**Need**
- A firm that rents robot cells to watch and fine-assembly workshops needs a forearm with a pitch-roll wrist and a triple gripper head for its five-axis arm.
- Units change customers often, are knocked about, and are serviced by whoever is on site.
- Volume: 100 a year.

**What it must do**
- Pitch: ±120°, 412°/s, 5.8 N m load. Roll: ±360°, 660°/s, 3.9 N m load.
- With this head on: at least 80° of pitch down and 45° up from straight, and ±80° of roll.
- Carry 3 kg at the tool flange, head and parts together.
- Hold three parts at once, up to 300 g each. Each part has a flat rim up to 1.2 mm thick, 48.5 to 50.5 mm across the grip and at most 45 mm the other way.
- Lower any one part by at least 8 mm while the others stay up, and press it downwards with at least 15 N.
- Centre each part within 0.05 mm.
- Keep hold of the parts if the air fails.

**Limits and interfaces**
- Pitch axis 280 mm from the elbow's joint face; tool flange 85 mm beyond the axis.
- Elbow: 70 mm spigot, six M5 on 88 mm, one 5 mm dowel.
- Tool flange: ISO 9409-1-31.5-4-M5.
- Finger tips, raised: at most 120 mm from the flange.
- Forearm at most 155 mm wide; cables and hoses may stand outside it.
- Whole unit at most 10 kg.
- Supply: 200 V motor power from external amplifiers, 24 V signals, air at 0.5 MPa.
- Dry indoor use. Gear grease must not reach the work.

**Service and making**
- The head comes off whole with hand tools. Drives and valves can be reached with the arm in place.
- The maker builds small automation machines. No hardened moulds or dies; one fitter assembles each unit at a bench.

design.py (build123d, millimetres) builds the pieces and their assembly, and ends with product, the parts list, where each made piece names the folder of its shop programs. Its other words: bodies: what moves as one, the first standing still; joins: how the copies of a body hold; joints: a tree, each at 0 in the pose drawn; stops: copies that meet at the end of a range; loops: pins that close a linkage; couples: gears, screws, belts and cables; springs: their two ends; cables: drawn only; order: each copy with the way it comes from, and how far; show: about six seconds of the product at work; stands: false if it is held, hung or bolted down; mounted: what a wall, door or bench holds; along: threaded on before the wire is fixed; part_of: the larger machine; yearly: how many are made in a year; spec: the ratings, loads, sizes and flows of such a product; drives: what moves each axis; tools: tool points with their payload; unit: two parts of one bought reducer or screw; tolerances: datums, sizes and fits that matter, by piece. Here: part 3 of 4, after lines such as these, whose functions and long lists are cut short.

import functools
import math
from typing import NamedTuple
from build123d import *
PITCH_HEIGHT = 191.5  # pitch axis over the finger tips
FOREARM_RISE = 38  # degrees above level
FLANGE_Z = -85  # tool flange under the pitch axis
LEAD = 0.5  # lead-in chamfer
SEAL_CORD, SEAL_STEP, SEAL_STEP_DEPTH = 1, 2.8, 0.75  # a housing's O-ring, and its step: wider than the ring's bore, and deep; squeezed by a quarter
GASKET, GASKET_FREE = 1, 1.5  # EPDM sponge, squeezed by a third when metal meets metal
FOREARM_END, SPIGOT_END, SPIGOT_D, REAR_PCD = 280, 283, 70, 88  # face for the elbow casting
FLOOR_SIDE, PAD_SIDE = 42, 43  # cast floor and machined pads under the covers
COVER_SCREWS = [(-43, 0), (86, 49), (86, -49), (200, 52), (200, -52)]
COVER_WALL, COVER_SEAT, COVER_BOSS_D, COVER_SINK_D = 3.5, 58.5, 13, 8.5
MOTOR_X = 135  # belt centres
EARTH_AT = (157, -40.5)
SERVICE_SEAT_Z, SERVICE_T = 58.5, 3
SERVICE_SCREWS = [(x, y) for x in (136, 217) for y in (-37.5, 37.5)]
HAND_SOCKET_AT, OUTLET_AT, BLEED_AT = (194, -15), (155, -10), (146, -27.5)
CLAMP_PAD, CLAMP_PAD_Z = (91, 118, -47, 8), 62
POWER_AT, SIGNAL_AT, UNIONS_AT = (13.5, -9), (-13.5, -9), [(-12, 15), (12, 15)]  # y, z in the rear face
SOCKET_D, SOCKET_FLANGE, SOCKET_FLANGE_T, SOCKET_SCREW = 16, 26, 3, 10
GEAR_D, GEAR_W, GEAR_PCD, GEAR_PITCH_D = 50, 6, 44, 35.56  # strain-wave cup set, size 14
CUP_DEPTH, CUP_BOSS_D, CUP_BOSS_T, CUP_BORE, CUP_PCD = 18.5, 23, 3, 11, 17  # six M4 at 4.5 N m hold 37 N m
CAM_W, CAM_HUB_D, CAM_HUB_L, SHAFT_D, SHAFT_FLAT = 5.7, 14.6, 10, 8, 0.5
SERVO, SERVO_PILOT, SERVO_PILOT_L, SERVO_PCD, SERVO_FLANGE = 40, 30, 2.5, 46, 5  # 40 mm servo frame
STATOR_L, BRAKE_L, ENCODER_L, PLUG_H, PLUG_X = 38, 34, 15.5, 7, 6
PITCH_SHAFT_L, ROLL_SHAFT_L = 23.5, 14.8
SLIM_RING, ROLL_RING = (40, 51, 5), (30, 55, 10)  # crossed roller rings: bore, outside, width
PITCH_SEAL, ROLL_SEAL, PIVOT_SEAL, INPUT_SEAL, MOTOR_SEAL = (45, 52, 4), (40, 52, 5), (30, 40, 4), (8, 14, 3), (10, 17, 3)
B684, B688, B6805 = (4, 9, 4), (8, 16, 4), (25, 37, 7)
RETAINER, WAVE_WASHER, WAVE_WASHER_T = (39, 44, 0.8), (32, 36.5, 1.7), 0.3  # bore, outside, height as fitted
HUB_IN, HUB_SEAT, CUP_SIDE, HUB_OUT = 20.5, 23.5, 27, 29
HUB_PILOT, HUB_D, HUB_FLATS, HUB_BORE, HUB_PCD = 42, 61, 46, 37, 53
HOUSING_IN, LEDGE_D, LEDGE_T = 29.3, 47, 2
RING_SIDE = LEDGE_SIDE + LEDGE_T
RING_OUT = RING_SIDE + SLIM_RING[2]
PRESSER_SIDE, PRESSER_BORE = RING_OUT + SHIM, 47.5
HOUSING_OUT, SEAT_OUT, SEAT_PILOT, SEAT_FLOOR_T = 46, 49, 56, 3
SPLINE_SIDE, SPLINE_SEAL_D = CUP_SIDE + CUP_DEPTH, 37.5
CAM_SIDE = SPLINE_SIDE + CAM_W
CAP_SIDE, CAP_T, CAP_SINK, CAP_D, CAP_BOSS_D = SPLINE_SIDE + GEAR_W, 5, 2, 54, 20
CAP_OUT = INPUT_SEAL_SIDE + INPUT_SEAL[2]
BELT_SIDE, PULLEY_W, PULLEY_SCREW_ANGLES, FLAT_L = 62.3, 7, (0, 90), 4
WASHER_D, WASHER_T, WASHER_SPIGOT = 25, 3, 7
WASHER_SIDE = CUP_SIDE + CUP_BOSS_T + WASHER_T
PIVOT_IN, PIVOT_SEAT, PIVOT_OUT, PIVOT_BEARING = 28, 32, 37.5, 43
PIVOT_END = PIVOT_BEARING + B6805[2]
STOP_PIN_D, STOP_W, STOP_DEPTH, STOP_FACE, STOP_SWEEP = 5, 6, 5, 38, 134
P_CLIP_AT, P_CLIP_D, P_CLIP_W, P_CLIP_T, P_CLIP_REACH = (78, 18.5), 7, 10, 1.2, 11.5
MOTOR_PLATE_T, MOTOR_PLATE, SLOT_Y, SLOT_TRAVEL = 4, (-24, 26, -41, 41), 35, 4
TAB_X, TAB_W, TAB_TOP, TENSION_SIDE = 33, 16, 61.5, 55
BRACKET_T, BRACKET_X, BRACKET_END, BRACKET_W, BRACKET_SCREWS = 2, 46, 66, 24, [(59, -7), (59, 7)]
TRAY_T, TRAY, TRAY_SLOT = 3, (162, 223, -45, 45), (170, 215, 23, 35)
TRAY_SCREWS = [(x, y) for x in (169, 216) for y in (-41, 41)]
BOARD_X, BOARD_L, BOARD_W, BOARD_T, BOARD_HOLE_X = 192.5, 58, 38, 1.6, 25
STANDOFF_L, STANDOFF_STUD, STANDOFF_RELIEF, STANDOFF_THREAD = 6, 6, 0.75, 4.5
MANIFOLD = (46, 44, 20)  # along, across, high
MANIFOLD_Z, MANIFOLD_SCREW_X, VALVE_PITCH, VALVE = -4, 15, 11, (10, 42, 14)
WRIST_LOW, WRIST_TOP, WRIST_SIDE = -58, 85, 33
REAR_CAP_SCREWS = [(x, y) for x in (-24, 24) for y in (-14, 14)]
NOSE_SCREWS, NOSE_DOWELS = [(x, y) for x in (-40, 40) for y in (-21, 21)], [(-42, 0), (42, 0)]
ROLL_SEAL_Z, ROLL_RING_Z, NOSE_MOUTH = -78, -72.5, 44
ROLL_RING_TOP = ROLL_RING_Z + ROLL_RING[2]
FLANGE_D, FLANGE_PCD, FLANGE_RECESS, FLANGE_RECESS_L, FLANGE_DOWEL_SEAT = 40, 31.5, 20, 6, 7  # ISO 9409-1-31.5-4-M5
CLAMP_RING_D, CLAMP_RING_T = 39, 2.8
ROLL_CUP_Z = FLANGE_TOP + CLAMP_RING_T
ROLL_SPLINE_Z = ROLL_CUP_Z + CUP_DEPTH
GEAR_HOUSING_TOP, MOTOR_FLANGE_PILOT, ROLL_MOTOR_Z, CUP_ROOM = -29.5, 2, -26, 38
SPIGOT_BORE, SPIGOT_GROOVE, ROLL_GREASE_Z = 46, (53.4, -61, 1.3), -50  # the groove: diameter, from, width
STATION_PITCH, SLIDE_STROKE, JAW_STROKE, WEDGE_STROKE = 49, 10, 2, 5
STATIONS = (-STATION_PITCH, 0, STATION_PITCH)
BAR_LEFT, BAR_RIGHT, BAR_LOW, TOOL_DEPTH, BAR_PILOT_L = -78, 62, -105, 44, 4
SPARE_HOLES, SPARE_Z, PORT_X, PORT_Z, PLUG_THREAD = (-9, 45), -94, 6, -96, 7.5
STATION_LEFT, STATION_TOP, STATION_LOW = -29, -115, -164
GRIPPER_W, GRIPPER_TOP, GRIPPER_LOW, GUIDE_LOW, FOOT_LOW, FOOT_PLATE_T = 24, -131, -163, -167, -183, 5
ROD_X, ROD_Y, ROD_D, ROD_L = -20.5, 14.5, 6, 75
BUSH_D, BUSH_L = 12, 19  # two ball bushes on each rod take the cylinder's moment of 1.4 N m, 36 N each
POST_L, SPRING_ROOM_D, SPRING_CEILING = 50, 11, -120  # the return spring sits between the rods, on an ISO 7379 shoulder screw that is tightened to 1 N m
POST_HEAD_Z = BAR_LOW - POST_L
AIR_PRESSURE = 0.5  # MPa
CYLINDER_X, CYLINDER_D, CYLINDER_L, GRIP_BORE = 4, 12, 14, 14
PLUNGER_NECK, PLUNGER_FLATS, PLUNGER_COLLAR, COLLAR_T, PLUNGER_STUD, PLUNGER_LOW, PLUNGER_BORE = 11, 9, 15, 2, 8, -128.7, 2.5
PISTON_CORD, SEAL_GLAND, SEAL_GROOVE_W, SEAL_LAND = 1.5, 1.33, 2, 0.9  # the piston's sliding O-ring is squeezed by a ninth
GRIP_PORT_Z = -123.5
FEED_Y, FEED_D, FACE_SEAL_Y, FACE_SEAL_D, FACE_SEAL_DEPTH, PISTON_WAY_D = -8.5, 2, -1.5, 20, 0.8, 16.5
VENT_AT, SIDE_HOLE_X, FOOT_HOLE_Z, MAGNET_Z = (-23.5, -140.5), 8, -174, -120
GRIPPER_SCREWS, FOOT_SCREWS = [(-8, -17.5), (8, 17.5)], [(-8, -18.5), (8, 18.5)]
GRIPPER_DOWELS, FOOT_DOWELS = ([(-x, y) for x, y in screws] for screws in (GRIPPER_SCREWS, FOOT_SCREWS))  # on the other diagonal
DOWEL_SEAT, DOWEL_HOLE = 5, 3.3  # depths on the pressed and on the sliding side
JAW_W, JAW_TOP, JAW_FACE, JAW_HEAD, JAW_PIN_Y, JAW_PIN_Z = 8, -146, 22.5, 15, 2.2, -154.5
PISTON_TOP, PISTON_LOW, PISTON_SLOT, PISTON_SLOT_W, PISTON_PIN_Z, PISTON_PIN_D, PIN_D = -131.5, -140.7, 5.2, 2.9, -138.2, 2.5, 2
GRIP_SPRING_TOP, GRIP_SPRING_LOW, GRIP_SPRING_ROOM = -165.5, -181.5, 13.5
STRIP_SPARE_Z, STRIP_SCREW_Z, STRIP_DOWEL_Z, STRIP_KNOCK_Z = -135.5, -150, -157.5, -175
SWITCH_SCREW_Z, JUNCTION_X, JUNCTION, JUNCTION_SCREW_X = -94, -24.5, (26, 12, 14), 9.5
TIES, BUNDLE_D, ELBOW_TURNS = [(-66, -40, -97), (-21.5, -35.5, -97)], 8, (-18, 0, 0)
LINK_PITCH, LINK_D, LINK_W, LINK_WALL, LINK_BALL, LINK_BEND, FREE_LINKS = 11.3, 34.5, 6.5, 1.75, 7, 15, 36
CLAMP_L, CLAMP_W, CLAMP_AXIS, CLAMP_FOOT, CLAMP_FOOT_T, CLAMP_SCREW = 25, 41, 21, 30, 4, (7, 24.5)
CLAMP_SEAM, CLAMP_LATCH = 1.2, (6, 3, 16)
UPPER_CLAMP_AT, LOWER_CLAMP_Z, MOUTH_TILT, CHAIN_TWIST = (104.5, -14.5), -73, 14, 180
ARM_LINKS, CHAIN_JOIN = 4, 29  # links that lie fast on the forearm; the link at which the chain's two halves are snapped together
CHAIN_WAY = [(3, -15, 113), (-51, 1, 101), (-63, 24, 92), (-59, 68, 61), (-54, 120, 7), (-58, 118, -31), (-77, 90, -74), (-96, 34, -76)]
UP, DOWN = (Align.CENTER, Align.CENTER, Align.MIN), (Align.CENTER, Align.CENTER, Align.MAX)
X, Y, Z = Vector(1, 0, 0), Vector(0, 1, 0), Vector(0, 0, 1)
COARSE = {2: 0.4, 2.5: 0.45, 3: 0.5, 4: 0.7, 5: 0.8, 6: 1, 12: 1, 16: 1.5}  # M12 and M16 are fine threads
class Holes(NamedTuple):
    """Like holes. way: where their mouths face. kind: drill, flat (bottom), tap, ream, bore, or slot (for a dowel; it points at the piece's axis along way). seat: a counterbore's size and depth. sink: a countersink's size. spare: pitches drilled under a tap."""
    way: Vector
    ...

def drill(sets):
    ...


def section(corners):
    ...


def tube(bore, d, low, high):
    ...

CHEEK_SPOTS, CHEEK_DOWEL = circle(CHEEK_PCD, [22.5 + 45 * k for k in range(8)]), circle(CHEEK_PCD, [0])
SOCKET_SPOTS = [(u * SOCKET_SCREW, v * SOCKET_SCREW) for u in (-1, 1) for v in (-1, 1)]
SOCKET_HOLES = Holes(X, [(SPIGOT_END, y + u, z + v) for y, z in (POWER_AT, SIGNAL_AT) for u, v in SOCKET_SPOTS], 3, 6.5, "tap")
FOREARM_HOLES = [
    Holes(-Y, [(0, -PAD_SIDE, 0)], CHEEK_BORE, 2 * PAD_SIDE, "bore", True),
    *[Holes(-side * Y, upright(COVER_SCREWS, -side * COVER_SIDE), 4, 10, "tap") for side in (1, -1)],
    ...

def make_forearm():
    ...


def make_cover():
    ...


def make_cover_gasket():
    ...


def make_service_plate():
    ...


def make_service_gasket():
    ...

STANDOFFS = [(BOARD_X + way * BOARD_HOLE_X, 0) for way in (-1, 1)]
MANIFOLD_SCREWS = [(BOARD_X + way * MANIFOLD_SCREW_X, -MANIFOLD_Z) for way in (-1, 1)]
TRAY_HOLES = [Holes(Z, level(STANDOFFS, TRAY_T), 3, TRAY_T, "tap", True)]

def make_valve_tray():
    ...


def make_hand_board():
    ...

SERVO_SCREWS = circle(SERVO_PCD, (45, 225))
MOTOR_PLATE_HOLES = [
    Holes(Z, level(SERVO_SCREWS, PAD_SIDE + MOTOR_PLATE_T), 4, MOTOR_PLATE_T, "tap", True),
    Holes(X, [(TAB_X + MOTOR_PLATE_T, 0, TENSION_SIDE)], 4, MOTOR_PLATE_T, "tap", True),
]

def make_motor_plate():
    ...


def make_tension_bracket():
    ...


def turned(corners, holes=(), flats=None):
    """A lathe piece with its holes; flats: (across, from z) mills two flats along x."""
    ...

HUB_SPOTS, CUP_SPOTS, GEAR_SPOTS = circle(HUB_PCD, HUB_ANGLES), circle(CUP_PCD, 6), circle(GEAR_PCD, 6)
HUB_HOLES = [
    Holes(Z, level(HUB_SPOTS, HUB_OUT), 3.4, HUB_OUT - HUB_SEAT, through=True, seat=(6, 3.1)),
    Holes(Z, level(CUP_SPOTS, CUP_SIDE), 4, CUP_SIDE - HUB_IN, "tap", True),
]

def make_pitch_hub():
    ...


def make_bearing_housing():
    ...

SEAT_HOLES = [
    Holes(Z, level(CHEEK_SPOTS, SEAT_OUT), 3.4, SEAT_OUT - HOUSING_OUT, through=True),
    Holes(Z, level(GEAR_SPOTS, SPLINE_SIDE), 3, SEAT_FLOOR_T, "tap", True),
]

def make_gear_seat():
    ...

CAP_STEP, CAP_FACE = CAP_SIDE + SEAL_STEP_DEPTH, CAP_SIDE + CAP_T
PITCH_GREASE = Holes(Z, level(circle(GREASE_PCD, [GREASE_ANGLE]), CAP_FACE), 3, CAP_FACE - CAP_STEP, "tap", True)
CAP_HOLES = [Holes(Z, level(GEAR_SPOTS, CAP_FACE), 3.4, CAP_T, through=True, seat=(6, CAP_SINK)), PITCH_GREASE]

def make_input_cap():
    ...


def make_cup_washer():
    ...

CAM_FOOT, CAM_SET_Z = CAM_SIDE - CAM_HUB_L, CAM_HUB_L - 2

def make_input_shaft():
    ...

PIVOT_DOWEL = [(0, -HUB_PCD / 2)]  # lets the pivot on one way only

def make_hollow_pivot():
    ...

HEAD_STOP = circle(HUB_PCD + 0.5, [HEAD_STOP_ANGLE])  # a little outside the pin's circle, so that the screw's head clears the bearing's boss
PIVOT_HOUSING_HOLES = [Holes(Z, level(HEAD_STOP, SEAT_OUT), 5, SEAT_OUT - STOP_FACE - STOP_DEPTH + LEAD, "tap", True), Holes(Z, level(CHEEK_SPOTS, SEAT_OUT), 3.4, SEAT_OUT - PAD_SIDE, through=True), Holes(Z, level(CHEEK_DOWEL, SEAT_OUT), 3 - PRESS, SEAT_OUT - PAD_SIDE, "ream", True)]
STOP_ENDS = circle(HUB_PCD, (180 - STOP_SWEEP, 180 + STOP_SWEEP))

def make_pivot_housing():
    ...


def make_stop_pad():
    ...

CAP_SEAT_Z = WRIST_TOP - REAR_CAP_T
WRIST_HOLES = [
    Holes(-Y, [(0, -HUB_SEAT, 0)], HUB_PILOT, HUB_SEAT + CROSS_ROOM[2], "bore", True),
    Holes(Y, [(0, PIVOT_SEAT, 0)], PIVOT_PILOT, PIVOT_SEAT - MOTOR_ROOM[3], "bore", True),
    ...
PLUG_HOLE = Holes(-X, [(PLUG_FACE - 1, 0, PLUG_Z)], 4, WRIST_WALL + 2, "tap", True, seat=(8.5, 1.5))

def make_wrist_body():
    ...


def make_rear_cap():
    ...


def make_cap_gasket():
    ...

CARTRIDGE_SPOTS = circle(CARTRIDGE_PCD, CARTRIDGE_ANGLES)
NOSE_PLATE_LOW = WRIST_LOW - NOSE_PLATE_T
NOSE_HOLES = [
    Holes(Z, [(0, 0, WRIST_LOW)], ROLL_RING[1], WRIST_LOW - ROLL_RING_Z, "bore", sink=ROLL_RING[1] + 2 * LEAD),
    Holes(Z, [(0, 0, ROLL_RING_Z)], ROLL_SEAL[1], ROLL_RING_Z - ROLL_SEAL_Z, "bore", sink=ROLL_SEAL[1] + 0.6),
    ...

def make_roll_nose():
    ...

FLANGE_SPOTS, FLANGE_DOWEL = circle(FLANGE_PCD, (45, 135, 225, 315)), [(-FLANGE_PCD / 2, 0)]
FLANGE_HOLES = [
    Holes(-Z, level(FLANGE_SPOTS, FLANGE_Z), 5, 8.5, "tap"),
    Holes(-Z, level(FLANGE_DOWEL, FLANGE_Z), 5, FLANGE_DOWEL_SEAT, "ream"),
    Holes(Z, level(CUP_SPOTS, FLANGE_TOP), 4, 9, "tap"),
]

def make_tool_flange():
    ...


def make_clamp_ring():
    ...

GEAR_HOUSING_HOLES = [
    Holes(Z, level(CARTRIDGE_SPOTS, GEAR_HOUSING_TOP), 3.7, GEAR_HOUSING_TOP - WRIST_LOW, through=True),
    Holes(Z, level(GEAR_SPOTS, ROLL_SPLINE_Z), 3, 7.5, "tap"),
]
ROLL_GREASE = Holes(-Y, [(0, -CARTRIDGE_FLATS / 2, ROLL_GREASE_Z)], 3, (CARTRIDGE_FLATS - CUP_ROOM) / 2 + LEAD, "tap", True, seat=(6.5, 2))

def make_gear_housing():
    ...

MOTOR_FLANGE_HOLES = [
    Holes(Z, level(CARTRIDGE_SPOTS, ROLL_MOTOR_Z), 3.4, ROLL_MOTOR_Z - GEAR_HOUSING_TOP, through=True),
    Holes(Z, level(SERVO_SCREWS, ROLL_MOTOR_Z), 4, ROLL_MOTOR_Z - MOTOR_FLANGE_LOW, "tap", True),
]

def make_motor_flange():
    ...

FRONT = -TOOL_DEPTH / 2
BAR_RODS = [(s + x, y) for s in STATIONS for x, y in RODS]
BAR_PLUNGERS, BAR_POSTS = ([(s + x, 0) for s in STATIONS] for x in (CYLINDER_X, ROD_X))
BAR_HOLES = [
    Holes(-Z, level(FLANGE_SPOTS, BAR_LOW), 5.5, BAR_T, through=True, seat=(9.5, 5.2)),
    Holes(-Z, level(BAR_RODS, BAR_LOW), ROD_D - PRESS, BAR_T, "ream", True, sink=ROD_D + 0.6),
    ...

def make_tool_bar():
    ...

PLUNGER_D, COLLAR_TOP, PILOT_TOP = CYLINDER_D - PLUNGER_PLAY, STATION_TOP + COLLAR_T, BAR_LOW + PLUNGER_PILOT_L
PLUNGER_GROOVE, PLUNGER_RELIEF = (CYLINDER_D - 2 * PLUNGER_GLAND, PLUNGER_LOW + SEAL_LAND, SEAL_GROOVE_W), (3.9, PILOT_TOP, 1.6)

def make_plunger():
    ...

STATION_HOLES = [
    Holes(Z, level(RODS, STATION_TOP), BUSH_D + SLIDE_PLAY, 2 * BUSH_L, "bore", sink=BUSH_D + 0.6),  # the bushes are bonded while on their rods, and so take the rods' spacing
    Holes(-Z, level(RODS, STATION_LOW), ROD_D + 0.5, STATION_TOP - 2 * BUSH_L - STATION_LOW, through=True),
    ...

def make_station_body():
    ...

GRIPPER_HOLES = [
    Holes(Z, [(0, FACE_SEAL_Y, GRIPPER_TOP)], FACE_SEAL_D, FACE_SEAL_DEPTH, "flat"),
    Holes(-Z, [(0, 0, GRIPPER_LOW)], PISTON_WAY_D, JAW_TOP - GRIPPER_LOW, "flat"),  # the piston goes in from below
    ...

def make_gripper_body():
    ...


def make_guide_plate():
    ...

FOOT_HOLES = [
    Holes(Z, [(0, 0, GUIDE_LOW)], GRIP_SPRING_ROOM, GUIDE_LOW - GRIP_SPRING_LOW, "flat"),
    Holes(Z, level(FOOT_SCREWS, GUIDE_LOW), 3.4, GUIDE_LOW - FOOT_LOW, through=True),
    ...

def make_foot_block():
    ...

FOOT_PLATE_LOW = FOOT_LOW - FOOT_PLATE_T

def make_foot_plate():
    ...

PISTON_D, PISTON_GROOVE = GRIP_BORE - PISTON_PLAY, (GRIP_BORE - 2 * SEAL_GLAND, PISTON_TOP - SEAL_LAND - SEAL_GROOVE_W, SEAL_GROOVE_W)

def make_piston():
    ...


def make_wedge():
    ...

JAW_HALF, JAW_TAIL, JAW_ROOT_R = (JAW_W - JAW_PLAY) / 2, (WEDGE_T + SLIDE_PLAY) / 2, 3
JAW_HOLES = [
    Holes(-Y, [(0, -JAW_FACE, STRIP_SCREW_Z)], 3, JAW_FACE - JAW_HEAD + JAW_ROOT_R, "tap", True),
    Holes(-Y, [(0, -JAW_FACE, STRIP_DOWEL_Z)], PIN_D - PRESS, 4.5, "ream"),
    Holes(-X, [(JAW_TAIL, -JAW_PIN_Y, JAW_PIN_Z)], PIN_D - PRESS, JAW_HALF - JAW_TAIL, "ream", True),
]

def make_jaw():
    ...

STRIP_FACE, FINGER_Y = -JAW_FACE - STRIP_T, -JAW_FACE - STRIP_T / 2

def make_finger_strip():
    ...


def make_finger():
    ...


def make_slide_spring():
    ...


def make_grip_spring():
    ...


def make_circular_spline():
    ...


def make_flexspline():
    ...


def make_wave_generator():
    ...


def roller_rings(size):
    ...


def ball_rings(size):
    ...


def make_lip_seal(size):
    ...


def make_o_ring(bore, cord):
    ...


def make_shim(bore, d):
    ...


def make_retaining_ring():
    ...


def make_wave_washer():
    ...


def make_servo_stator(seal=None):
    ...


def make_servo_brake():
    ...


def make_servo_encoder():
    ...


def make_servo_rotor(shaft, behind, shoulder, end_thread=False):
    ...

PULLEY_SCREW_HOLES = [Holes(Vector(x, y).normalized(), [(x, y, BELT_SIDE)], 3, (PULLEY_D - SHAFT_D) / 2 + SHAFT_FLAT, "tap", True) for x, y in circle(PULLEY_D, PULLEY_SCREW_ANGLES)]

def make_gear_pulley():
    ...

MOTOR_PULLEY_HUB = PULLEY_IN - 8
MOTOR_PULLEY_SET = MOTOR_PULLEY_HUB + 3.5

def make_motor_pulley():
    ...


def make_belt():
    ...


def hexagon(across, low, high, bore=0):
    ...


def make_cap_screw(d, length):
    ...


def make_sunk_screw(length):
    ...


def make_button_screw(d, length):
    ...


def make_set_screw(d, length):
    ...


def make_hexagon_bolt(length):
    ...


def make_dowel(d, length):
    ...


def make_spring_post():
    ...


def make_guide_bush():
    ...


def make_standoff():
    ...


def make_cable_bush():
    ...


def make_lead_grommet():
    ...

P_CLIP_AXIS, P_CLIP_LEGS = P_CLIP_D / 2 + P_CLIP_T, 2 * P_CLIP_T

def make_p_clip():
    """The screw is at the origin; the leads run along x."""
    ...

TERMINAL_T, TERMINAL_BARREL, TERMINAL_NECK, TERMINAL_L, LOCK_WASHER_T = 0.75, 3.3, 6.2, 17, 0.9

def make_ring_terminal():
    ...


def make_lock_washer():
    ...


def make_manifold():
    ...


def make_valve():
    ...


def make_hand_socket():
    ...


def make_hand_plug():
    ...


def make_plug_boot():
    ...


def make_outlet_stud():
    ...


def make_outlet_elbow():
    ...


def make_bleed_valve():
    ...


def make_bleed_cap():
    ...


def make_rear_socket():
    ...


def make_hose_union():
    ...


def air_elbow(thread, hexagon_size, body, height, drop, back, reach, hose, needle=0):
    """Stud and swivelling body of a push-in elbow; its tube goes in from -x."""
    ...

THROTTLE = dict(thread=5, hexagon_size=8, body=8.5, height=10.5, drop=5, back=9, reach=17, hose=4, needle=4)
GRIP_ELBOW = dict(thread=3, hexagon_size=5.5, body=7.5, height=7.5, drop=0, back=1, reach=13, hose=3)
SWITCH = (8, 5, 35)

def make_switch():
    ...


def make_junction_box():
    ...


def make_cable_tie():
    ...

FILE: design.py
def make_chain_link():
    middle = LINK_PITCH / 2
    with BuildPart() as link:
        revolve(section([(0, -1.6), (11, -1.6, 0.8), (11, 4.8), (3.2, 5.5), (3.2, LINK_PITCH), (0, LINK_PITCH)]), Axis.Z)
        revolve(section([(LINK_D - 2 * LINK_WALL, middle - LINK_W / 2), (LINK_D, middle - LINK_W / 2, LEAD), (LINK_D, middle + LINK_W / 2, LEAD), (LINK_D - 2 * LINK_WALL, middle + LINK_W / 2)]), Axis.Z)
        with BuildSketch(Plane.XY.offset(middle - LINK_W / 2)):
            with PolarLocations(10.5, 3, start_angle=60):
                Rectangle(11, 1.6)
        extrude(amount=4.5)
        with PolarLocations(LINK_D / 2, 3):  # the leads are pressed in here
            Box(3 * LINK_WALL, 1.2, LINK_PITCH, align=UP, mode=Mode.SUBTRACT)
        with Locations((0, 0, LINK_PITCH)):
            Sphere(LINK_BALL / 2)
        Sphere(LINK_BALL / 2 + 0.05, mode=Mode.SUBTRACT)
    return link.part


def make_chain_clamp():
    with BuildPart() as clamp:
        with BuildSketch(Plane.YZ) as s:
            Polygon((-CLAMP_FOOT, 0), (CLAMP_W / 2, 0), (CLAMP_W / 2, CLAMP_AXIS + CLAMP_W / 2), (-CLAMP_W / 2, CLAMP_AXIS + CLAMP_W / 2), (-CLAMP_W / 2, CLAMP_FOOT_T), (-CLAMP_FOOT, CLAMP_FOOT_T), align=None)
            fillet(s.vertices().group_by(Axis.Y)[-1], 7)
        extrude(amount=CLAMP_L / 2, both=True)
        with Locations(*[(0, way * CLAMP_W / 2, CLAMP_AXIS) for way in (-1, 1)]):  # the seam of its lid
            Box(CLAMP_L, 2 * CLAMP_SEAM, CLAMP_SEAM, mode=Mode.SUBTRACT)
        with Locations((0, -CLAMP_W / 2, CLAMP_AXIS)):
            Box(*CLAMP_LATCH)
        ribs = [(d, way * z) for way in (-1, 1) for d, z in [(LINK_D, CLAMP_L / 2), (LINK_D, LINK_PITCH - LINK_W / 2), (LINK_D - 2.5, LINK_PITCH - LINK_W / 2), (LINK_D - 2.5, LINK_W / 2), (LINK_D, LINK_W / 2)][::-way]]
        with Locations(Plane((0, 0, CLAMP_AXIS), z_dir=X).location):  # two ribs catch between the rings
            add(turned([(0, -CLAMP_L / 2), *ribs, (0, CLAMP_L / 2)]), mode=Mode.SUBTRACT)
        drill([Holes(Z, [(way * CLAMP_SCREW[0], -CLAMP_SCREW[1], CLAMP_FOOT_T) for way in (-1, 1)], 4.5, CLAMP_FOOT_T)])
    return clamp.part


# ================================================================ Places
WRIST = Location((0, 0, PITCH_HEIGHT))
ARM = WRIST * Rot(0, -FOREARM_RISE, 0)
NEAR, FAR = ARM * Rot(90, 0, 0), ARM * Rot(-90, 0, 0)
WRIST_NEAR, WRIST_FAR = WRIST * Rot(90, 0, 0), WRIST * Rot(-90, 0, 0)
FLIP = Rot(180, 0, 0)
MOTOR = NEAR * Pos(MOTOR_X, 0, 0)
PITCH_SERVO = MOTOR * Pos(0, 0, PAD_SIDE)
ROLL_SERVO = WRIST * Pos(0, 0, ROLL_MOTOR_Z) * FLIP
PITCH_CAM = NEAR * Pos(0, 0, CAM_SIDE) * FLIP
ROLL_CAM = WRIST * Pos(0, 0, ROLL_SPLINE_Z)
SERVICE = ARM * Pos(0, 0, SERVICE_SEAT_Z + SERVICE_T)
VALVES = ARM * Pos(BOARD_X, PAD_SIDE - MANIFOLD[1] / 2, MANIFOLD_Z)
BOARD_SIDE = PAD_SIDE + TRAY_T + STANDOFF_L
EARTH = ARM * Plane((EARTH_AT[0], PAD_SIDE, EARTH_AT[1]), x_dir=Z, z_dir=Y).location
P_CLIP = FAR * Pos(*P_CLIP_AT, PAD_SIDE)
SOCKETS = [ARM * Pos(SPIGOT_END, *p) * Rot(0, 90, 0) for p in (POWER_AT, SIGNAL_AT)]
UPPER_CLAMP = ARM * Pos(*UPPER_CLAMP_AT, CLAMP_PAD_Z)
LOWER_CLAMP = WRIST * Plane((BAR_LEFT, 0, LOWER_CLAMP_Z), x_dir=Y, z_dir=-X).location * Rot(0, 0, 180)
STATION = [WRIST * Pos(x, 0, 0) for x in STATIONS]
JAW = [s * Rot(0, 0, turn) for s in STATION for turn in (0, 180)]
THROTTLES = [s * Pos(PORT_X, FRONT, PORT_Z) * Rot(90, 0, 0) for s in STATION]
GRIP_ELBOWS = [s * Pos(0, FRONT, GRIP_PORT_Z) * Rot(90, 0, turn) for s, turn in zip(STATION, ELBOW_TURNS)]
SLEEVE_L = SPRING_CEILING - SLIDE_STROKE - POST_HEAD_Z


def at(frame, x, y, z):
    return (frame * Pos(x, y, z)).position


def along(frame, x, y, z):
    return at(frame, x, y, z) - frame.position


def spread(frame, spots, z, turn=Location()):
    return [frame * Pos(x, y, z) * turn for x, y in spots]


def chain_frames():
    """Each link's socket, from the forearm to the tool: four lie at the upper clamp, three in the lower one."""
    upper = [at(UPPER_CLAMP, (1.5 - k) * LINK_PITCH, 0, CLAMP_AXIS) for k in range(4)]
    mouth = upper[0] + along(UPPER_CLAMP * Rot(0, -MOUTH_TILT, 0), LINK_PITCH, 0, 0)
    lower = [at(LOWER_CLAMP, 0, 0, CLAMP_AXIS) + Y * (1.5 - k) * LINK_PITCH for k in range(4)]
    way = Edge.make_spline([upper[-1], *[at(WRIST, *p) for p in CHAIN_WAY], lower[0]], [along(ARM, -1, 0, 0), -Y], scale=False)
    free = [upper[-1], *[way @ (k / FREE_LINKS) for k in range(1, FREE_LINKS)], lower[0]]
    points = [tuple(p) for p in free]
    for _ in range(600):  # every link takes its own length
        for k in range(FREE_LINKS):
            a, b = points[k:k + 2]
            shift = [(v - u) * (1 - LINK_PITCH / math.dist(a, b)) / 2 for u, v in zip(a, b)]
            points[k] = tuple(u + s * (k > 0) for u, s in zip(a, shift))
            points[k + 1] = tuple(v - s * (k < FREE_LINKS - 1) for v, s in zip(b, shift))
    sockets, up, frames = [mouth, *upper[:-1], *map(Vector, points), *lower[1:]], along(ARM, 0, 0, -1), []
    for k, (a, b) in enumerate(zip(sockets, sockets[1:])):
        ahead = (b - a).normalized()
        up = (up - ahead * up.dot(ahead)).normalized()
        frames.append(Plane(a, up, ahead).location * Rot(0, 0, CHAIN_TWIST * min(max(k + 1 - ARM_LINKS, 0) / FREE_LINKS, 1)))
    return frames


LINKS = chain_frames()

if __name__ == "__main__":
    screw = make_cap_screw
    cover, cover_gasket, stop_pad, link, clamp = make_cover(), make_cover_gasket(), make_stop_pad(), make_chain_link(), make_chain_clamp()
    spline, cup, cam, cup_washer, encoder = make_circular_spline(), make_flexspline(), make_wave_generator(), make_cup_washer(), make_servo_encoder()
    spline_seal, grease_plug, pulley_screw = make_o_ring(SPLINE_SEAL_D, SEAL_CORD), make_button_screw(3, 4), make_set_screw(3, 8)
    slim, roller, small, input_rings, pivot_rings = roller_rings(SLIM_RING), roller_rings(ROLL_RING), ball_rings(B684), ball_rings(B688), ball_rings(B6805)
    plunger, station, gripper, guide, foot, foot_plate = make_plunger(), make_station_body(), make_gripper_body(), make_guide_plate(), make_foot_block(), make_foot_plate()
    piston, wedge, jaw, strip, finger, slide_spring, grip_spring = make_piston(), make_wedge(), make_jaw(), make_finger_strip(), make_finger(), make_slide_spring(), make_grip_spring()
    rod, post, bush, sleeve = make_dowel(ROD_D, ROD_L), make_spring_post(), make_guide_bush(), turned(tube(ROD_D + 0.2, ROD_D + 2, 0, SLEEVE_L))
    plunger_seal, piston_seal = (make_o_ring(bore - 2 * PISTON_CORD, PISTON_CORD) for bore in (CYLINDER_D, GRIP_BORE))
    face_seal, magnet, switch, tie, valve, standoff = make_o_ring(18, 1), turned(tube(0, 4, 0, 2)), make_switch(), make_cable_tie(), make_valve(), make_standoff()
    throttle, elbow, socket, union, washer = air_elbow(**THROTTLE), air_elbow(**GRIP_ELBOW), make_rear_socket(), make_hose_union(), turned(tube(4.3, 9, 0, 0.8))
    cam_screw, air_plug, cap_screw = make_set_screw(3, 3), make_set_screw(5, 5), make_sunk_screw(8)
    pin_2x5, pin_2x8, piston_pin, pin_3x8, pin_3x10, pin_3x12 = make_dowel(2, 5), make_dowel(2, 8), make_dowel(PISTON_PIN_D, 12), make_dowel(3, 8), make_dowel(3, 10), make_dowel(3, 12)
    assembly = Compound(children=[
        ARM * make_forearm(),  # Forearm-1
        *[f * cover for f in (NEAR, FAR)],  # Side cover
        *[f * cover_gasket for f in (NEAR, FAR)],  # Cover gasket
        *[p * screw(4, 12) for f in (NEAR, FAR) for p in spread(f, COVER_SCREWS, COVER_SEAT)],  # Cover screw
        SERVICE * Pos(0, 0, -SERVICE_T) * make_service_plate(),  # Service plate-1
        ARM * Pos(0, 0, SERVICE_SEAT_Z - GASKET) * make_service_gasket(),  # Service gasket-1
        *[p * screw(3, 8) for p in spread(SERVICE, SERVICE_SCREWS, 0)],  # Service screw
        SERVICE * Pos(*HAND_SOCKET_AT) * make_hand_socket(),  # Hand socket-1
        SERVICE * Pos(*HAND_SOCKET_AT) * hexagon(19, -SERVICE_T - 3, -SERVICE_T, 16),  # Socket nut-1
        SERVICE * Pos(*HAND_SOCKET_AT) * make_hand_plug(),  # Hand plug-1
        SERVICE * Pos(*HAND_SOCKET_AT) * make_plug_boot(),  # Plug boot-1
        SERVICE * Pos(*OUTLET_AT) * make_outlet_stud(),  # Tube outlet-1
        SERVICE * Pos(*OUTLET_AT) * make_outlet_elbow(),  # Outlet elbow-1
        SERVICE * Pos(*OUTLET_AT) * hexagon(21, -SERVICE_T - 3, -SERVICE_T, 18),  # Outlet nut-1
        SERVICE * Pos(*BLEED_AT) * make_bleed_valve(),  # Breather-1
        SERVICE * Pos(*BLEED_AT) * make_bleed_cap(),  # Breather cap-1
        SERVICE * Pos(*BLEED_AT) * hexagon(10, -SERVICE_T - 3, -SERVICE_T, 8),  # Breather nut-1
        SOCKETS[0] * socket,  # Power socket-1
        SOCKETS[1] * socket,  # Signal socket-1
        *[p * screw(3, 8) for f in SOCKETS for p in spread(f, SOCKET_SPOTS, SOCKET_FLANGE_T)],  # Socket screw
        *[ARM * Pos(SPIGOT_END, y, z) * Rot(0, 90, 0) * union for y, z in UNIONS_AT],  # Hose union
        EARTH * make_ring_terminal(),  # Earth terminal-1
        EARTH * Pos(0, 0, TERMINAL_T) * make_lock_washer(),  # Earth washer-1
        EARTH * Pos(0, 0, TERMINAL_T + LOCK_WASHER_T) * screw(4, 6),  # Earth screw-1
        FAR * Pos(0, 0, PAD_SIDE) * make_valve_tray(),  # Valve tray-1
        *[p * screw(3, 8) for p in spread(FAR, TRAY_SCREWS, PAD_SIDE + TRAY_T)],  # Tray screw
        VALVES * make_manifold(),  # Valve manifold-1
        *[VALVES * Pos(k * VALVE_PITCH, -1, -MANIFOLD[2] / 2) * valve for k in (-1, 0, 1)],  # Solenoid valve
        *[p * screw(3, 8) for p in spread(FAR, MANIFOLD_SCREWS, PAD_SIDE + TRAY_T)],  # Manifold screw
        *[p * standoff for p in spread(FAR, STANDOFFS, PAD_SIDE + TRAY_T)],  # Standoff
        FAR * Pos(BOARD_X, 0, BOARD_SIDE) * make_hand_board(),  # Hand board-1
        *[p * screw(3, 5) for p in spread(FAR, STANDOFFS, BOARD_SIDE + BOARD_T)],  # Board screw
        PITCH_SERVO * make_servo_stator(),  # Pitch motor-1
        PITCH_SERVO * make_servo_brake(),  # Pitch brake-1
        PITCH_SERVO * Pos(0, 0, -STATOR_L - BRAKE_L) * FLIP * Rot(0, 180, 0) * encoder,  # Pitch encoder-1
        PITCH_SERVO * Rot(0, 0, 180) * make_servo_rotor(PITCH_SHAFT_L, STATOR_L + BRAKE_L + 6, MOTOR_PULLEY_HUB - PAD_SIDE),  # Pitch rotor-1
        MOTOR * make_motor_plate(),  # Motor plate-1
        *[p * screw(4, 10) for p in spread(PITCH_SERVO, SERVO_SCREWS, -SERVO_FLANGE, FLIP)],  # Pitch motor screw
        *[p * washer for p in spread(MOTOR, [(0, -SLOT_Y), (0, SLOT_Y)], PAD_SIDE + MOTOR_PLATE_T)],  # Plate washer
        *[p * screw(4, 10) for p in spread(MOTOR, [(0, -SLOT_Y), (0, SLOT_Y)], PAD_SIDE + MOTOR_PLATE_T + 0.8)],  # Plate screw
        MOTOR * make_tension_bracket(),  # Tension bracket-1
        *[p * screw(3, 8) for p in spread(MOTOR, BRACKET_SCREWS, PAD_SIDE + BRACKET_T)],  # Bracket screw
        MOTOR * Pos(BRACKET_X + BRACKET_T, 0, TENSION_SIDE) * Rot(0, 90, 0) * make_hexagon_bolt(20),  # Tension bolt-1
        MOTOR * Pos(TAB_X + MOTOR_PLATE_T, 0, TENSION_SIDE) * Rot(0, 90, 0) * hexagon(7, 0, 3.2, 4),  # Tension nut-1
        MOTOR * Rot(0, 0, 180) * make_motor_pulley(),  # Motor pulley-1
        MOTOR * Rot(0, 0, 180) * Pos(SHAFT_D / 2 - SHAFT_FLAT + 6, 0, MOTOR_PULLEY_SET) * Rot(0, 90, 0) * make_set_screw(4, 6),  # Pulley screw-1
        NEAR * make_belt(),  # Belt-1
        NEAR * make_gear_pulley(),  # Gear pulley-1
        *[NEAR * Rot(0, 0, a) * Pos(SHAFT_D / 2 - flat + 8, 0, BELT_SIDE) * Rot(0, 90, 0) * pulley_screw for a, flat in zip(PULLEY_SCREW_ANGLES, (SHAFT_FLAT, 0))],  # Gear pulley screw
        NEAR * make_input_shaft(),  # Input shaft-1
        NEAR * turned(tube(SHAFT_D + 0.1, SHAFT_D + 2, CAM_SIDE, CAP_SIDE)),  # Cam shim-1
        NEAR * Pos(0, 0, CAP_SIDE) * input_rings[0],  # Input bearing-1
        NEAR * Pos(0, 0, CAP_SIDE) * input_rings[1],  # Input bearing inner-1
        NEAR * make_input_cap(),  # Input cap-1
        NEAR * Pos(0, 0, CAP_OUT) * FLIP * make_lip_seal(INPUT_SEAL),  # Input seal-1
        *[p * grease_plug for p in (NEAR * PITCH_GREASE.places()[0], WRIST * ROLL_GREASE.places(ROLL_GREASE.seat[1])[0])],  # Grease plug
        *[NEAR * Pos(0, 0, z) * spline_seal for z in (SPLINE_SIDE - SEAL_STEP_DEPTH / 2, CAP_SIDE + SEAL_STEP_DEPTH / 2)],  # Spline seal
        *[p * screw(3, 12) for p in spread(NEAR, GEAR_SPOTS, CAP_FACE - CAP_SINK)],  # Pitch spline screw
        PITCH_CAM * cam,  # Pitch wave generator-1
        *[f * Pos(SHAFT_D / 2 - SHAFT_FLAT + 3, 0, CAM_SET_Z) * Rot(0, 90, 0) * cam_screw for f in (PITCH_CAM, ROLL_CAM)],  # Cam screw
        NEAR * Pos(0, 0, SPLINE_SIDE) * spline,  # Pitch circular spline-1
        WRIST_NEAR * Pos(0, 0, SPLINE_SIDE) * cup,  # Pitch flexspline-1
        *[f * cup_washer for f in (WRIST_NEAR * Pos(0, 0, WASHER_SIDE), WRIST * Pos(0, 0, ROLL_CUP_Z + CUP_BOSS_T + WASHER_T))],  # Cup washer
        *[p * screw(4, 12) for p in spread(WRIST_NEAR, CUP_SPOTS, WASHER_SIDE)],  # Pitch cup screw
        NEAR * Pos(0, 0, WASHER_SIDE - B684[2]) * small[0],  # Pilot bearing-1
        NEAR * Pos(0, 0, WASHER_SIDE - B684[2]) * small[1],  # Pilot bearing inner-1
        NEAR * make_gear_seat(),  # Gear seat-1
        NEAR * make_bearing_housing(),  # Bearing housing-1
        NEAR * Pos(0, 0, HOUSING_OUT - SEAL_STEP_DEPTH / 2) * make_o_ring(SEAT_PILOT, SEAL_CORD),  # Housing seal-1
        *[p * screw(3, 12) for f in (NEAR, FAR) for p in spread(f, CHEEK_SPOTS, SEAT_OUT)],  # Housing screw
        NEAR * Pos(0, 0, RING_SIDE) * slim[0],  # Pitch roller ring-1
        NEAR * Pos(0, 0, RING_SIDE) * slim[1],  # Pitch roller inner-1

        NEAR * Pos(0, 0, RING_OUT) * make_shim(LEDGE_D, SEAT_PILOT - 0.2),  # Seat shim-1
        WRIST_NEAR * Pos(0, 0, RING_OUT) * make_shim(SLIM_RING[0] + 0.1, RETAINER[1]),  # Hub shim-1
        WRIST_NEAR * Pos(0, 0, PRESSER_SIDE) * make_retaining_ring(),  # Retaining ring-1
        NEAR * Pos(0, 0, HOUSING_IN) * make_lip_seal(PITCH_SEAL),  # Pitch seal-1
        WRIST_NEAR * make_pitch_hub(),  # Pitch hub-1
        *[p * screw(3, 8) for f, z in ((WRIST_NEAR, HUB_OUT), (WRIST_FAR, PIVOT_OUT)) for p in spread(f, HUB_SPOTS, z - 3.1)],  # Hub screw
        WRIST_FAR * make_hollow_pivot(),  # Hollow pivot-1
        WRIST_FAR * make_cable_bush(),  # Cable bush-1
        WRIST_FAR * make_lead_grommet(),  # Lead grommet-1
        WRIST_FAR * Pos(*PIVOT_DOWEL[0], PIVOT_OUT) * FLIP * pin_3x10,  # Pivot dowel-1
        WRIST_FAR * Pos(0, HUB_PCD / 2, PIVOT_SEAT) * make_dowel(STOP_PIN_D, 10),  # Stop pin-1
        FAR * make_pivot_housing(),  # Pivot housing-1
        FAR * Pos(*CHEEK_DOWEL[0], SEAT_OUT) * FLIP * pin_3x10,  # Housing dowel-1
        FAR * Pos(*HEAD_STOP[0], SEAT_OUT) * screw(5, 10),  # Head stop-1
        FAR * Pos(0, 0, STOP_FACE) * make_lip_seal(PIVOT_SEAL),  # Pivot seal-1
        *[p * stop_pad for p in spread(FAR, STOP_ENDS, STOP_FACE)],  # Stop pad
        FAR * Pos(0, 0, PIVOT_BEARING) * pivot_rings[0],  # Pivot bearing-1
        FAR * Pos(0, 0, PIVOT_BEARING) * pivot_rings[1],  # Pivot bearing inner-1
        FAR * Pos(0, 0, PIVOT_END) * make_wave_washer(),  # Wave washer-1
        P_CLIP * make_p_clip(),  # Lead clip-1
        P_CLIP * Pos(0, 0, P_CLIP_LEGS) * washer,  # Clip washer-1
        P_CLIP * Pos(0, 0, P_CLIP_LEGS + 0.8) * screw(4, 8),  # Clip screw-1
        WRIST * make_wrist_body(),  # Wrist body-1
        WRIST * Pos(0, 0, CAP_SEAT_Z - GASKET) * make_cap_gasket(),  # Cap gasket-1
        WRIST * Pos(0, 0, CAP_SEAT_Z) * make_rear_cap(),  # Rear cap-1
        *[p * cap_screw for p in spread(WRIST, REAR_CAP_SCREWS, WRIST_TOP - 0.04)],  # Cap screw
        WRIST * PLUG_HOLE.places(PLUG_HOLE.seat[1])[0] * make_button_screw(4, 6),  # Test plug-1
        WRIST * make_roll_nose(),  # Roll nose-1
        *[p * screw(3, 12) for p in spread(WRIST, NOSE_SCREWS, NOSE_PLATE_LOW, FLIP)],  # Nose screw
        *[p * pin_3x10 for p in spread(WRIST, NOSE_DOWELS, NOSE_PLATE_LOW)],  # Nose dowel
        WRIST * Pos(0, 0, ROLL_SEAL_Z) * make_lip_seal(ROLL_SEAL),  # Roll seal-1
        WRIST * Pos(0, 0, ROLL_RING_Z) * roller[0],  # Roll roller ring-1
        WRIST * Pos(0, 0, ROLL_RING_Z) * roller[1],  # Roll roller inner-1
        WRIST * Pos(0, 0, ROLL_RING_TOP) * make_shim(SPIGOT_BORE - 1, ROLL_RING[1] - 0.2),  # Nose shim-1
        WRIST * Pos(0, 0, ROLL_RING_TOP) * make_shim(ROLL_RING[0] + 0.1, CLAMP_RING_D - 1),  # Flange shim-1
        WRIST * make_tool_flange(),  # Tool flange-1
        WRIST * make_clamp_ring(),  # Clamp ring-1
        ROLL_CAM * cup,  # Roll flexspline-1
        *[p * screw(4, 16) for p in spread(WRIST, CUP_SPOTS, ROLL_CUP_Z + CUP_BOSS_T + WASHER_T)],  # Roll cup screw
        WRIST * make_gear_housing(),  # Gear housing-1
        WRIST * Pos(0, 0, SPIGOT_GROOVE[1] + SPIGOT_GROOVE[2] / 2) * make_o_ring(ROLL_RING[1] - 2 * SEAL_CORD, SEAL_CORD),  # Nose seal-1
        ROLL_CAM * spline,  # Roll circular spline-1
        *[p * screw(3, 12) for p in spread(ROLL_CAM, GEAR_SPOTS, GEAR_W)],  # Roll spline screw
        ROLL_CAM * cam,  # Roll wave generator-1
        ROLL_CAM * turned(tube(3.2, 9, -0.8, 0)),  # End washer-1
        ROLL_CAM * Pos(0, 0, -0.8) * FLIP * screw(3, 8),  # End screw-1
        WRIST * make_motor_flange(),  # Motor flange-1
        *[p * screw(3, 40) for p in spread(WRIST, CARTRIDGE_SPOTS, ROLL_MOTOR_Z)],  # Cartridge screw
        ROLL_SERVO * Rot(0, 0, 90) * make_servo_stator(MOTOR_SEAL),  # Roll motor-1
        ROLL_SERVO * make_servo_brake(),  # Roll brake-1
        ROLL_SERVO * Pos(0, 0, SERVO_PILOT_L - MOTOR_SEAL[2]) * make_lip_seal(MOTOR_SEAL),  # Motor shaft seal-1
        ROLL_SERVO * Pos(0, 0, SEAL_STEP_DEPTH / 2) * make_o_ring(SERVO_PILOT, SEAL_CORD),  # Motor flange seal-1
        ROLL_SERVO * Pos(0, 0, -STATOR_L - BRAKE_L) * Rot(0, 0, 180) * encoder,  # Roll encoder-1
        ROLL_SERVO * make_servo_rotor(ROLL_SHAFT_L, STATOR_L + BRAKE_L + 6, ROLL_MOTOR_Z - ROLL_SPLINE_Z - CAM_HUB_L, True),  # Roll rotor-1
        *[p * screw(4, 10) for p in spread(WRIST, SERVO_SCREWS, ROLL_MOTOR_Z + SERVO_FLANGE)],  # Roll motor screw
        WRIST * make_tool_bar(),  # Tool bar-1
        *[p * screw(5, 22) for p in spread(WRIST, FLANGE_SPOTS, BAR_LOW + 5.2, FLIP)],  # Bar screw
        WRIST * Pos(*FLANGE_DOWEL[0], FLANGE_Z + FLANGE_DOWEL_SEAT) * FLIP * make_dowel(5, 12),  # Bar dowel-1
        *[p * air_plug for p in spread(WRIST, BAR_PLUNGERS, FLANGE_Z - 1)],  # Air plug
        *[s * Pos(CYLINDER_X, 0, 0) * plunger for s in STATION],  # Plunger
        *[s * Pos(CYLINDER_X, 0, PLUNGER_GROOVE[1] + SEAL_GROOVE_W / 2) * plunger_seal for s in STATION],  # Plunger seal
        *[f * throttle[0] for f in THROTTLES],  # Throttle stud
        *[f * throttle[1] for f in THROTTLES],  # Throttle body
        *[p * rod for p in spread(WRIST, BAR_RODS, STATION_LOW)],  # Guide rod
        *[p * post for p in spread(WRIST, BAR_POSTS, POST_HEAD_Z, FLIP)],  # Spring post
        *[p * sleeve for p in spread(WRIST, BAR_POSTS, POST_HEAD_Z)],  # Stop sleeve
        *[p * slide_spring for p in spread(WRIST, BAR_POSTS, POST_HEAD_Z)],  # Slide spring
        *[s * switch for s in STATION],  # Slide switch
        WRIST * Pos(JUNCTION_X, 0, 0) * make_junction_box(),  # Junction box-1
        *[s * Pos(0, SWITCH[1] - FRONT, SWITCH_SCREW_Z) * Rot(-90, 0, 0) * screw(3, 10) for s in STATION],  # Switch screw
        *[WRIST * Pos(JUNCTION_X + way * JUNCTION_SCREW_X, SWITCH[1] - 0.4 - FRONT, SWITCH_SCREW_Z) * Rot(-90, 0, 0) * screw(3, 8) for way in (-1, 1)],  # Junction screw
        *[WRIST * Pos(*p) * tie for p in TIES],  # Cable tie
        *[s * station for s in STATION],  # Station body
        *[p * bush for row in (2, 1) for p in spread(WRIST, BAR_RODS, STATION_TOP - row * BUSH_L)],  # Guide bush
        *[s * Pos(0, -FRONT, MAGNET_Z) * Rot(90, 0, 0) * magnet for s in STATION],  # Magnet
        *[f * elbow[0] for f in GRIP_ELBOWS],  # Elbow stud
        *[f * elbow[1] for f in GRIP_ELBOWS],  # Elbow body
        *[s * gripper for s in STATION],  # Gripper body
        *[s * Pos(0, FACE_SEAL_Y, GRIPPER_TOP - FACE_SEAL_DEPTH / 2) * face_seal for s in STATION],  # Face seal
        *[p * screw(3, 20) for s in STATION for p in spread(s, GRIPPER_SCREWS, STATION_TOP - 3.2)],  # Gripper screw
        *[p * pin_3x8 for s in STATION for p in spread(s, GRIPPER_DOWELS, GRIPPER_TOP - DOWEL_SEAT)],  # Gripper dowel
        *[p * pin_3x12 for s in STATION for p in spread(s, FOOT_DOWELS, GRIPPER_LOW + DOWEL_SEAT, FLIP)],  # Guide dowel
        *[p * pin_3x8 for s in STATION for p in spread(s, FOOT_DOWELS, FOOT_PLATE_LOW)],  # Foot dowel
        *[s * guide for s in STATION],  # Guide plate
        *[s * foot for s in STATION],  # Foot block
        *[s * foot_plate for s in STATION],  # Foot plate
        *[p * screw(3, 30) for s in STATION for p in spread(s, FOOT_SCREWS, FOOT_PLATE_LOW + 3.2, FLIP)],  # Foot screw
        *[s * piston for s in STATION],  # Piston
        *[s * Pos(0, 0, PISTON_GROOVE[1] + SEAL_GROOVE_W / 2) * piston_seal for s in STATION],  # Piston seal
        *[s * wedge for s in STATION],  # Wedge
        *[s * Pos(-6, 0, PISTON_PIN_Z) * Rot(0, 90, 0) * piston_pin for s in STATION],  # Piston pin
        *[s * Pos(0, 0, GRIP_SPRING_LOW) * grip_spring for s in STATION],  # Grip spring
        *[f * jaw for f in JAW],  # Jaw
        *[f * Pos(JAW_HALF - 5.2, -JAW_PIN_Y, JAW_PIN_Z) * Rot(0, 90, 0) * pin_2x5 for f in JAW],  # Jaw pin
        *[f * strip for f in JAW],  # Finger strip
        *[f * Pos(0, 4.2 - JAW_FACE, STRIP_DOWEL_Z) * Rot(90, 0, 0) * pin_2x8 for f in JAW],  # Strip dowel
        *[f * Pos(0, STRIP_FACE + 3.1, STRIP_SCREW_Z) * Rot(90, 0, 0) * screw(3, 8) for f in JAW],  # Strip screw
        *[f * Pos(0, FINGER_Y, 0) * finger for f in JAW],  # Finger
        *[f * clamp for f in (UPPER_CLAMP, LOWER_CLAMP)],  # Chain clamp
        *[f * Pos(way * CLAMP_SCREW[0], -CLAMP_SCREW[1], CLAMP_FOOT_T) * screw(4, 10) for f in (UPPER_CLAMP, LOWER_CLAMP) for way in (-1, 1)],  # Clamp screw
        *[f * link for f in LINKS],  # Chain link
    ])


# ================================================================ Product
def copies(name, first, last=None):
    """Copies 1 to first, or first to last."""
    return [f"{name}-{k}" for k in (range(first, last + 1) if last else range(1, first + 1))]


def each(names, k=1):
    return [f"{name}-{k}" for name in names.split(", ")]


def pair(names, k):
    """The two copies of each that station k has."""
    return each(names, 2 * k - 1) + each(names, 2 * k)


def xyz(v):
    return [round(c, 4) for c in v]


def threads(*sets):
    return [{"male": False, "d": h.d, "pitch": COARSE[h.d], "from": xyz(p), "to": xyz(Vector(p) - h.way * h.depth)} for holes in sets for h in holes if h.kind == "tap" for p in h.at]


def thread(d, start, end, male=False, pitch=None):
    return {"male": male, "d": d, "pitch": pitch or COARSE[d], "from": xyz(start), "to": xyz(end)}


def made(folder, material, finish, **more):
    return {"folder": folder, "material": material, "finish": finish, **more}


def unit(name, material, finish, grams, *tapped):
    return {"bought": name, "material": material, "finish": finish, "grams": grams, **({"threads": list(tapped)} if tapped else {})}


def thrust(bore):
    return dict.fromkeys(("rated", "peak"), math.floor(AIR_PRESSURE * math.pi * bore ** 2 / 4))


def put(names, way=None, travel=40):
    names = [names] if isinstance(names, str) else names
    return {"put": names, "from": xyz(way), "travel": travel} if way is not None else {"put": names}


def built(name, steps, way, travel):
    return [{"group": name, "steps": steps}, put("@" + name, way, travel)]


CREAM, BAR_GREY, PALE = "#e3ddcb paint", "#aab0a5 anodised aluminium", "#d6d4d2 anodised aluminium"
CAST, ALLOY, SHEET, STEEL, STAINLESS = "aluminium A356", "aluminium 6061-T6", "aluminium 5052-H32", "steel C45", "stainless steel 303"
PITCH_GEAR, ROLL_GEAR = "strain wave reducer, cup component set 14, 80 to 1, 7.8 N m, hub bored 8, boss for 6 x M4", "strain wave reducer, cup component set 14, 50 to 1, 5.4 N m, hub bored 8, boss for 6 x M4"
PITCH_MOTOR = "AC servo motor, 40 mm frame, 50 W, 0.16 N m, 6000 rpm, short shaft, with 24 V spring brake and absolute encoder"
ROLL_MOTOR = "AC servo motor, 40 mm frame, 50 W, 0.16 N m, 6000 rpm, short tapped shaft, with oil seal, 24 V 0.16 N m spring brake and absolute encoder"
VALVE_SET, HAND_PLUG, OUTLET, BREATHER = "manifold with three double 3/2 solenoid valves, 24 V 0.35 W", "round plug M16, 5 poles, with boot", "bulkhead elbow M18 for six tubes", "breather M8 with filter cap"
THROTTLE_NAME, ELBOW_NAME = "push-in elbow with throttle, M5, 4 mm tube", "push-in elbow, M3, 3 mm tube"
# Socket screws are class 12.9. Those of gears, bearings, motors and spring posts go in with threadlocker; plugs, plungers and the motor flange's joint face with sealant. Neither is listed as a join
# Each gear takes 6 g of strain-wave gear grease and is topped up at its plug; wedges, jaws, ball bushes and sliding seals are put together with lithium grease
SCREWS = {"Earth screw": "M4x6", "Clip screw": "M4x8", "Cover screw": "M4x12", "Service screw": "M3x8", "Tray screw": "M3x8", "Manifold screw": "M3x8", "Board screw": "M3x5", "Pitch motor screw": "M4x10", "Plate screw": "M4x10", "Bracket screw": "M3x8",
          "Pitch spline screw": "M3x12", "Socket screw": "M3x8", "Pitch cup screw": "M4x12", "Housing screw": "M3x12", "Hub screw": "M3x8", "Nose screw": "M3x12", "Roll cup screw": "M4x16", "Roll spline screw": "M3x12", "End screw": "M3x8",
          "Cartridge screw": "M3x40", "Head stop": "M5x10", "Roll motor screw": "M4x10", "Bar screw": "M5x22", "Switch screw": "M3x10", "Junction screw": "M3x8", "Gripper screw": "M3x20", "Foot screw": "M3x30", "Strip screw": "M3x8", "Clamp screw": "M4x10"}
STANDARD = {"Plate washer": "ISO7089 M4", "Clip washer": "ISO7089 M4", "Tension bolt": "ISO4017 M4x20", "Tension nut": "ISO4032 M4", "Pulley screw": "ISO4026 M4x6", "Cam screw": "ISO4026 M3x3", "Air plug": "ISO4026 M5x5", "Cap screw": "ISO10642 M3x8",
            "Test plug": "ISO7380 M4x6", "Stop pin": "ISO2338 5x10", "Nose dowel": "ISO2338 3x10", "Bar dowel": "ISO2338 5x12", "Piston pin": "ISO2338 2.5x12", "Strip dowel": "ISO2338 2x8", "Gear pulley screw": "ISO4026 M3x8", "Grease plug": "ISO7380 M3x4",
            "Pivot dowel": "ISO2338 3x10", "Housing dowel": "ISO2338 3x10", "Gripper dowel": "ISO2338 3x8", "Guide dowel": "ISO2338 3x12", "Foot dowel": "ISO2338 3x8",
            "Pilot bearing": "BEARING 684", "Pilot bearing inner": "BEARING 684", "Pivot bearing": "BEARING 6805", "Pivot bearing inner": "BEARING 6805",
            "Plunger seal": "ORING 9x1.5", "Piston seal": "ORING 11x1.5", "Face seal": "ORING 18x1", "Spline seal": "ORING 37.5x1", "Housing seal": "ORING 56x1", "Nose seal": "ORING 53x1", "Motor flange seal": "ORING 30x1", "Magnet": "MAGNET 4x2"}
BRIGHT = ("Cover screw", "Service screw", "Nose screw", "Cap screw", "Test plug")
CAM_THREAD = thread(3, (CAM_HUB_D / 2, 0, CAM_SET_Z), (SHAFT_D / 2, 0, CAM_SET_Z))
PIECES = {
    "Forearm": made("forearm", CAST, CREAM, inside="aluminium", threads=threads(FOREARM_HOLES, [SOCKET_HOLES])),
    "Side cover": made("side_cover", CAST, CREAM),
    "Cover gasket": made("cover_gasket", "foam", "#cfc9b8 plastic"),
    "Service plate": made("service_plate", SHEET, CREAM),
    "Service gasket": made("service_gasket", "foam", "#cfc9b8 plastic"),
    "Valve tray": made("valve_tray", SHEET, "aluminium", threads=threads(TRAY_HOLES)),
    "Hand board": made("hand_board", "FR4", "green plastic"),
    "Motor plate": made("motor_plate", "steel DC01", "zinc steel", threads=threads(MOTOR_PLATE_HOLES)),
    "Tension bracket": made("tension_bracket", "steel DC01", "zinc steel"),
    "Input shaft": made("input_shaft", STEEL, "steel"),
    "Input cap": made("input_cap", ALLOY, "aluminium", threads=threads(CAP_HOLES)),
    "Cup washer": made("cup_washer", STEEL, "steel"),
    "Gear seat": made("gear_seat", STEEL, "steel", threads=threads(SEAT_HOLES)),
    "Bearing housing": made("bearing_housing", ALLOY, "aluminium"),
    "Pitch hub": made("pitch_hub", STEEL, "blackened steel", threads=threads(HUB_HOLES)),
    "Hollow pivot": made("hollow_pivot", STEEL, "blackened steel"),
    "Pivot housing": made("pivot_housing", ALLOY, "aluminium", threads=threads(PIVOT_HOUSING_HOLES)),
    "Stop pad": made("stop_pad", "rubber NBR", "black rubber"),
    "Wrist body": made("wrist_body", CAST, CREAM, threads=threads(WRIST_HOLES, [PLUG_HOLE])),
    "Cap gasket": made("cap_gasket", "foam", "#cfc9b8 plastic"),
    "Rear cap": made("rear_cap", SHEET, CREAM),
    "Roll nose": made("roll_nose", STAINLESS, "stainless steel", threads=threads(NOSE_HOLES)),
    "Tool flange": made("tool_flange", STEEL, "chrome", threads=threads(FLANGE_HOLES)),
    "Clamp ring": made("clamp_ring", STEEL, "steel"),
    "Gear housing": made("gear_housing", ALLOY, "aluminium", threads=threads(GEAR_HOUSING_HOLES, [ROLL_GREASE])),
    "Motor flange": made("motor_flange", ALLOY, "aluminium", threads=threads(MOTOR_FLANGE_HOLES)),
    "Tool bar": made("tool_bar", ALLOY, BAR_GREY, threads=threads(BAR_HOLES)),
    "Plunger": made("plunger", STAINLESS, "stainless steel", threads=[thread(5, (0, 0, PILOT_TOP + PLUNGER_RELIEF[2]), (0, 0, BAR_LOW + PLUNGER_STUD), True)]),
    "Station body": made("station_body", ALLOY, PALE, threads=threads(STATION_HOLES)),
    "Gripper body": made("gripper_body", ALLOY, PALE, threads=threads(GRIPPER_HOLES)),
    "Guide plate": made("guide_plate", STEEL, "blackened steel"),
    "Foot block": made("foot_block", ALLOY, PALE, threads=threads(FOOT_HOLES)),
    "Foot plate": made("foot_plate", ALLOY, PALE),
    "Piston": made("piston", STAINLESS, "stainless steel"),
    "Wedge": made("wedge", "alloy steel 42CrMo4", "steel"),
    "Jaw": made("jaw", STAINLESS, "stainless steel", threads=threads(JAW_HOLES)),
    "Finger strip": made("finger_strip", STAINLESS, "#8a8784 stainless steel"),
    "Finger": made("finger", "stainless steel 420", "stainless steel"),
    "Slide spring": made("slide_spring", "spring steel", "steel"),
    "Grip spring": made("grip_spring", "spring steel", "steel"),
    **{name: {"bought": size, **({"finish": "stainless steel"} if name in BRIGHT else {})} for name, size in ({n: "ISO4762 " + m for n, m in SCREWS.items()} | STANDARD).items()},
    "Pitch motor": unit(PITCH_MOTOR, "aluminium", "black paint", 215),
    "Pitch brake": unit(PITCH_MOTOR, "steel", "black paint", 205),
    "Pitch encoder": unit(PITCH_MOTOR, "PBT-GF30", "black plastic", 35),
    "Pitch rotor": unit(PITCH_MOTOR, "steel", "steel", 75),
    "Roll motor": unit(ROLL_MOTOR, "aluminium", "black paint", 215),
    "Roll brake": unit(ROLL_MOTOR, "steel", "black paint", 205),
    "Roll encoder": unit(ROLL_MOTOR, "PBT-GF30", "black plastic", 35),
    "Motor shaft seal": unit(ROLL_MOTOR, "rubber NBR", "black rubber", 1),
    "Roll rotor": unit(ROLL_MOTOR, "steel", "steel", 72, thread(3, (0, 0, ROLL_SHAFT_L), (0, 0, ROLL_SHAFT_L - 8))),
    **{f"{axis} {part}": unit(name, "steel", "steel", grams, *tapped) for axis, name in (("Pitch", PITCH_GEAR), ("Roll", ROLL_GEAR))
       for part, grams, tapped in (("circular spline", 45, ()), ("flexspline", 18, ()), ("wave generator", 27, (CAM_THREAD,)))},
    "Pitch roller ring": unit("crossed roller bearing 40 x 51 x 5", "steel", "steel", 15),
    "Pitch roller inner": unit("crossed roller bearing 40 x 51 x 5", "steel", "steel", 13),
    "Roll roller ring": unit("crossed roller bearing 30 x 55 x 10", "steel", "steel", 71),
    "Roll roller inner": unit("crossed roller bearing 30 x 55 x 10", "steel", "steel", 49),
    "Input bearing": unit("deep groove ball bearing 618/8, open, 8 x 16 x 4", "steel", "steel", 2.2),
    "Input bearing inner": unit("deep groove ball bearing 618/8, open, 8 x 16 x 4", "steel", "steel", 1),
    "Pitch seal": unit("shaft seal 45 x 52 x 4, NBR", "rubber NBR", "black rubber", 4),
    "Pivot seal": unit("shaft seal 30 x 40 x 4, NBR", "rubber NBR", "black rubber", 3.5),
    "Input seal": unit("shaft seal 8 x 14 x 3, NBR", "rubber NBR", "black rubber", 0.7),
    "Roll seal": unit("shaft seal 40 x 52 x 5, NBR", "rubber NBR", "black rubber", 6),
    "Motor pulley": unit("timing pulley HTD 3M, 30 teeth, 6 mm belt, bore 8", "aluminium", "aluminium", 18, thread(4, (10, 0, MOTOR_PULLEY_SET), (SHAFT_D / 2, 0, MOTOR_PULLEY_SET))),
    "Belt": unit("timing belt HTD 3M, 6 wide, endless, 360 long, 120 teeth", "rubber CR", "black rubber", 5),
    "Gear pulley": unit("timing pulley HTD 3M, 30 teeth, 6 mm belt, bore 8, without hub or flanges", "aluminium", "aluminium", 9, *threads(PULLEY_SCREW_HOLES)),
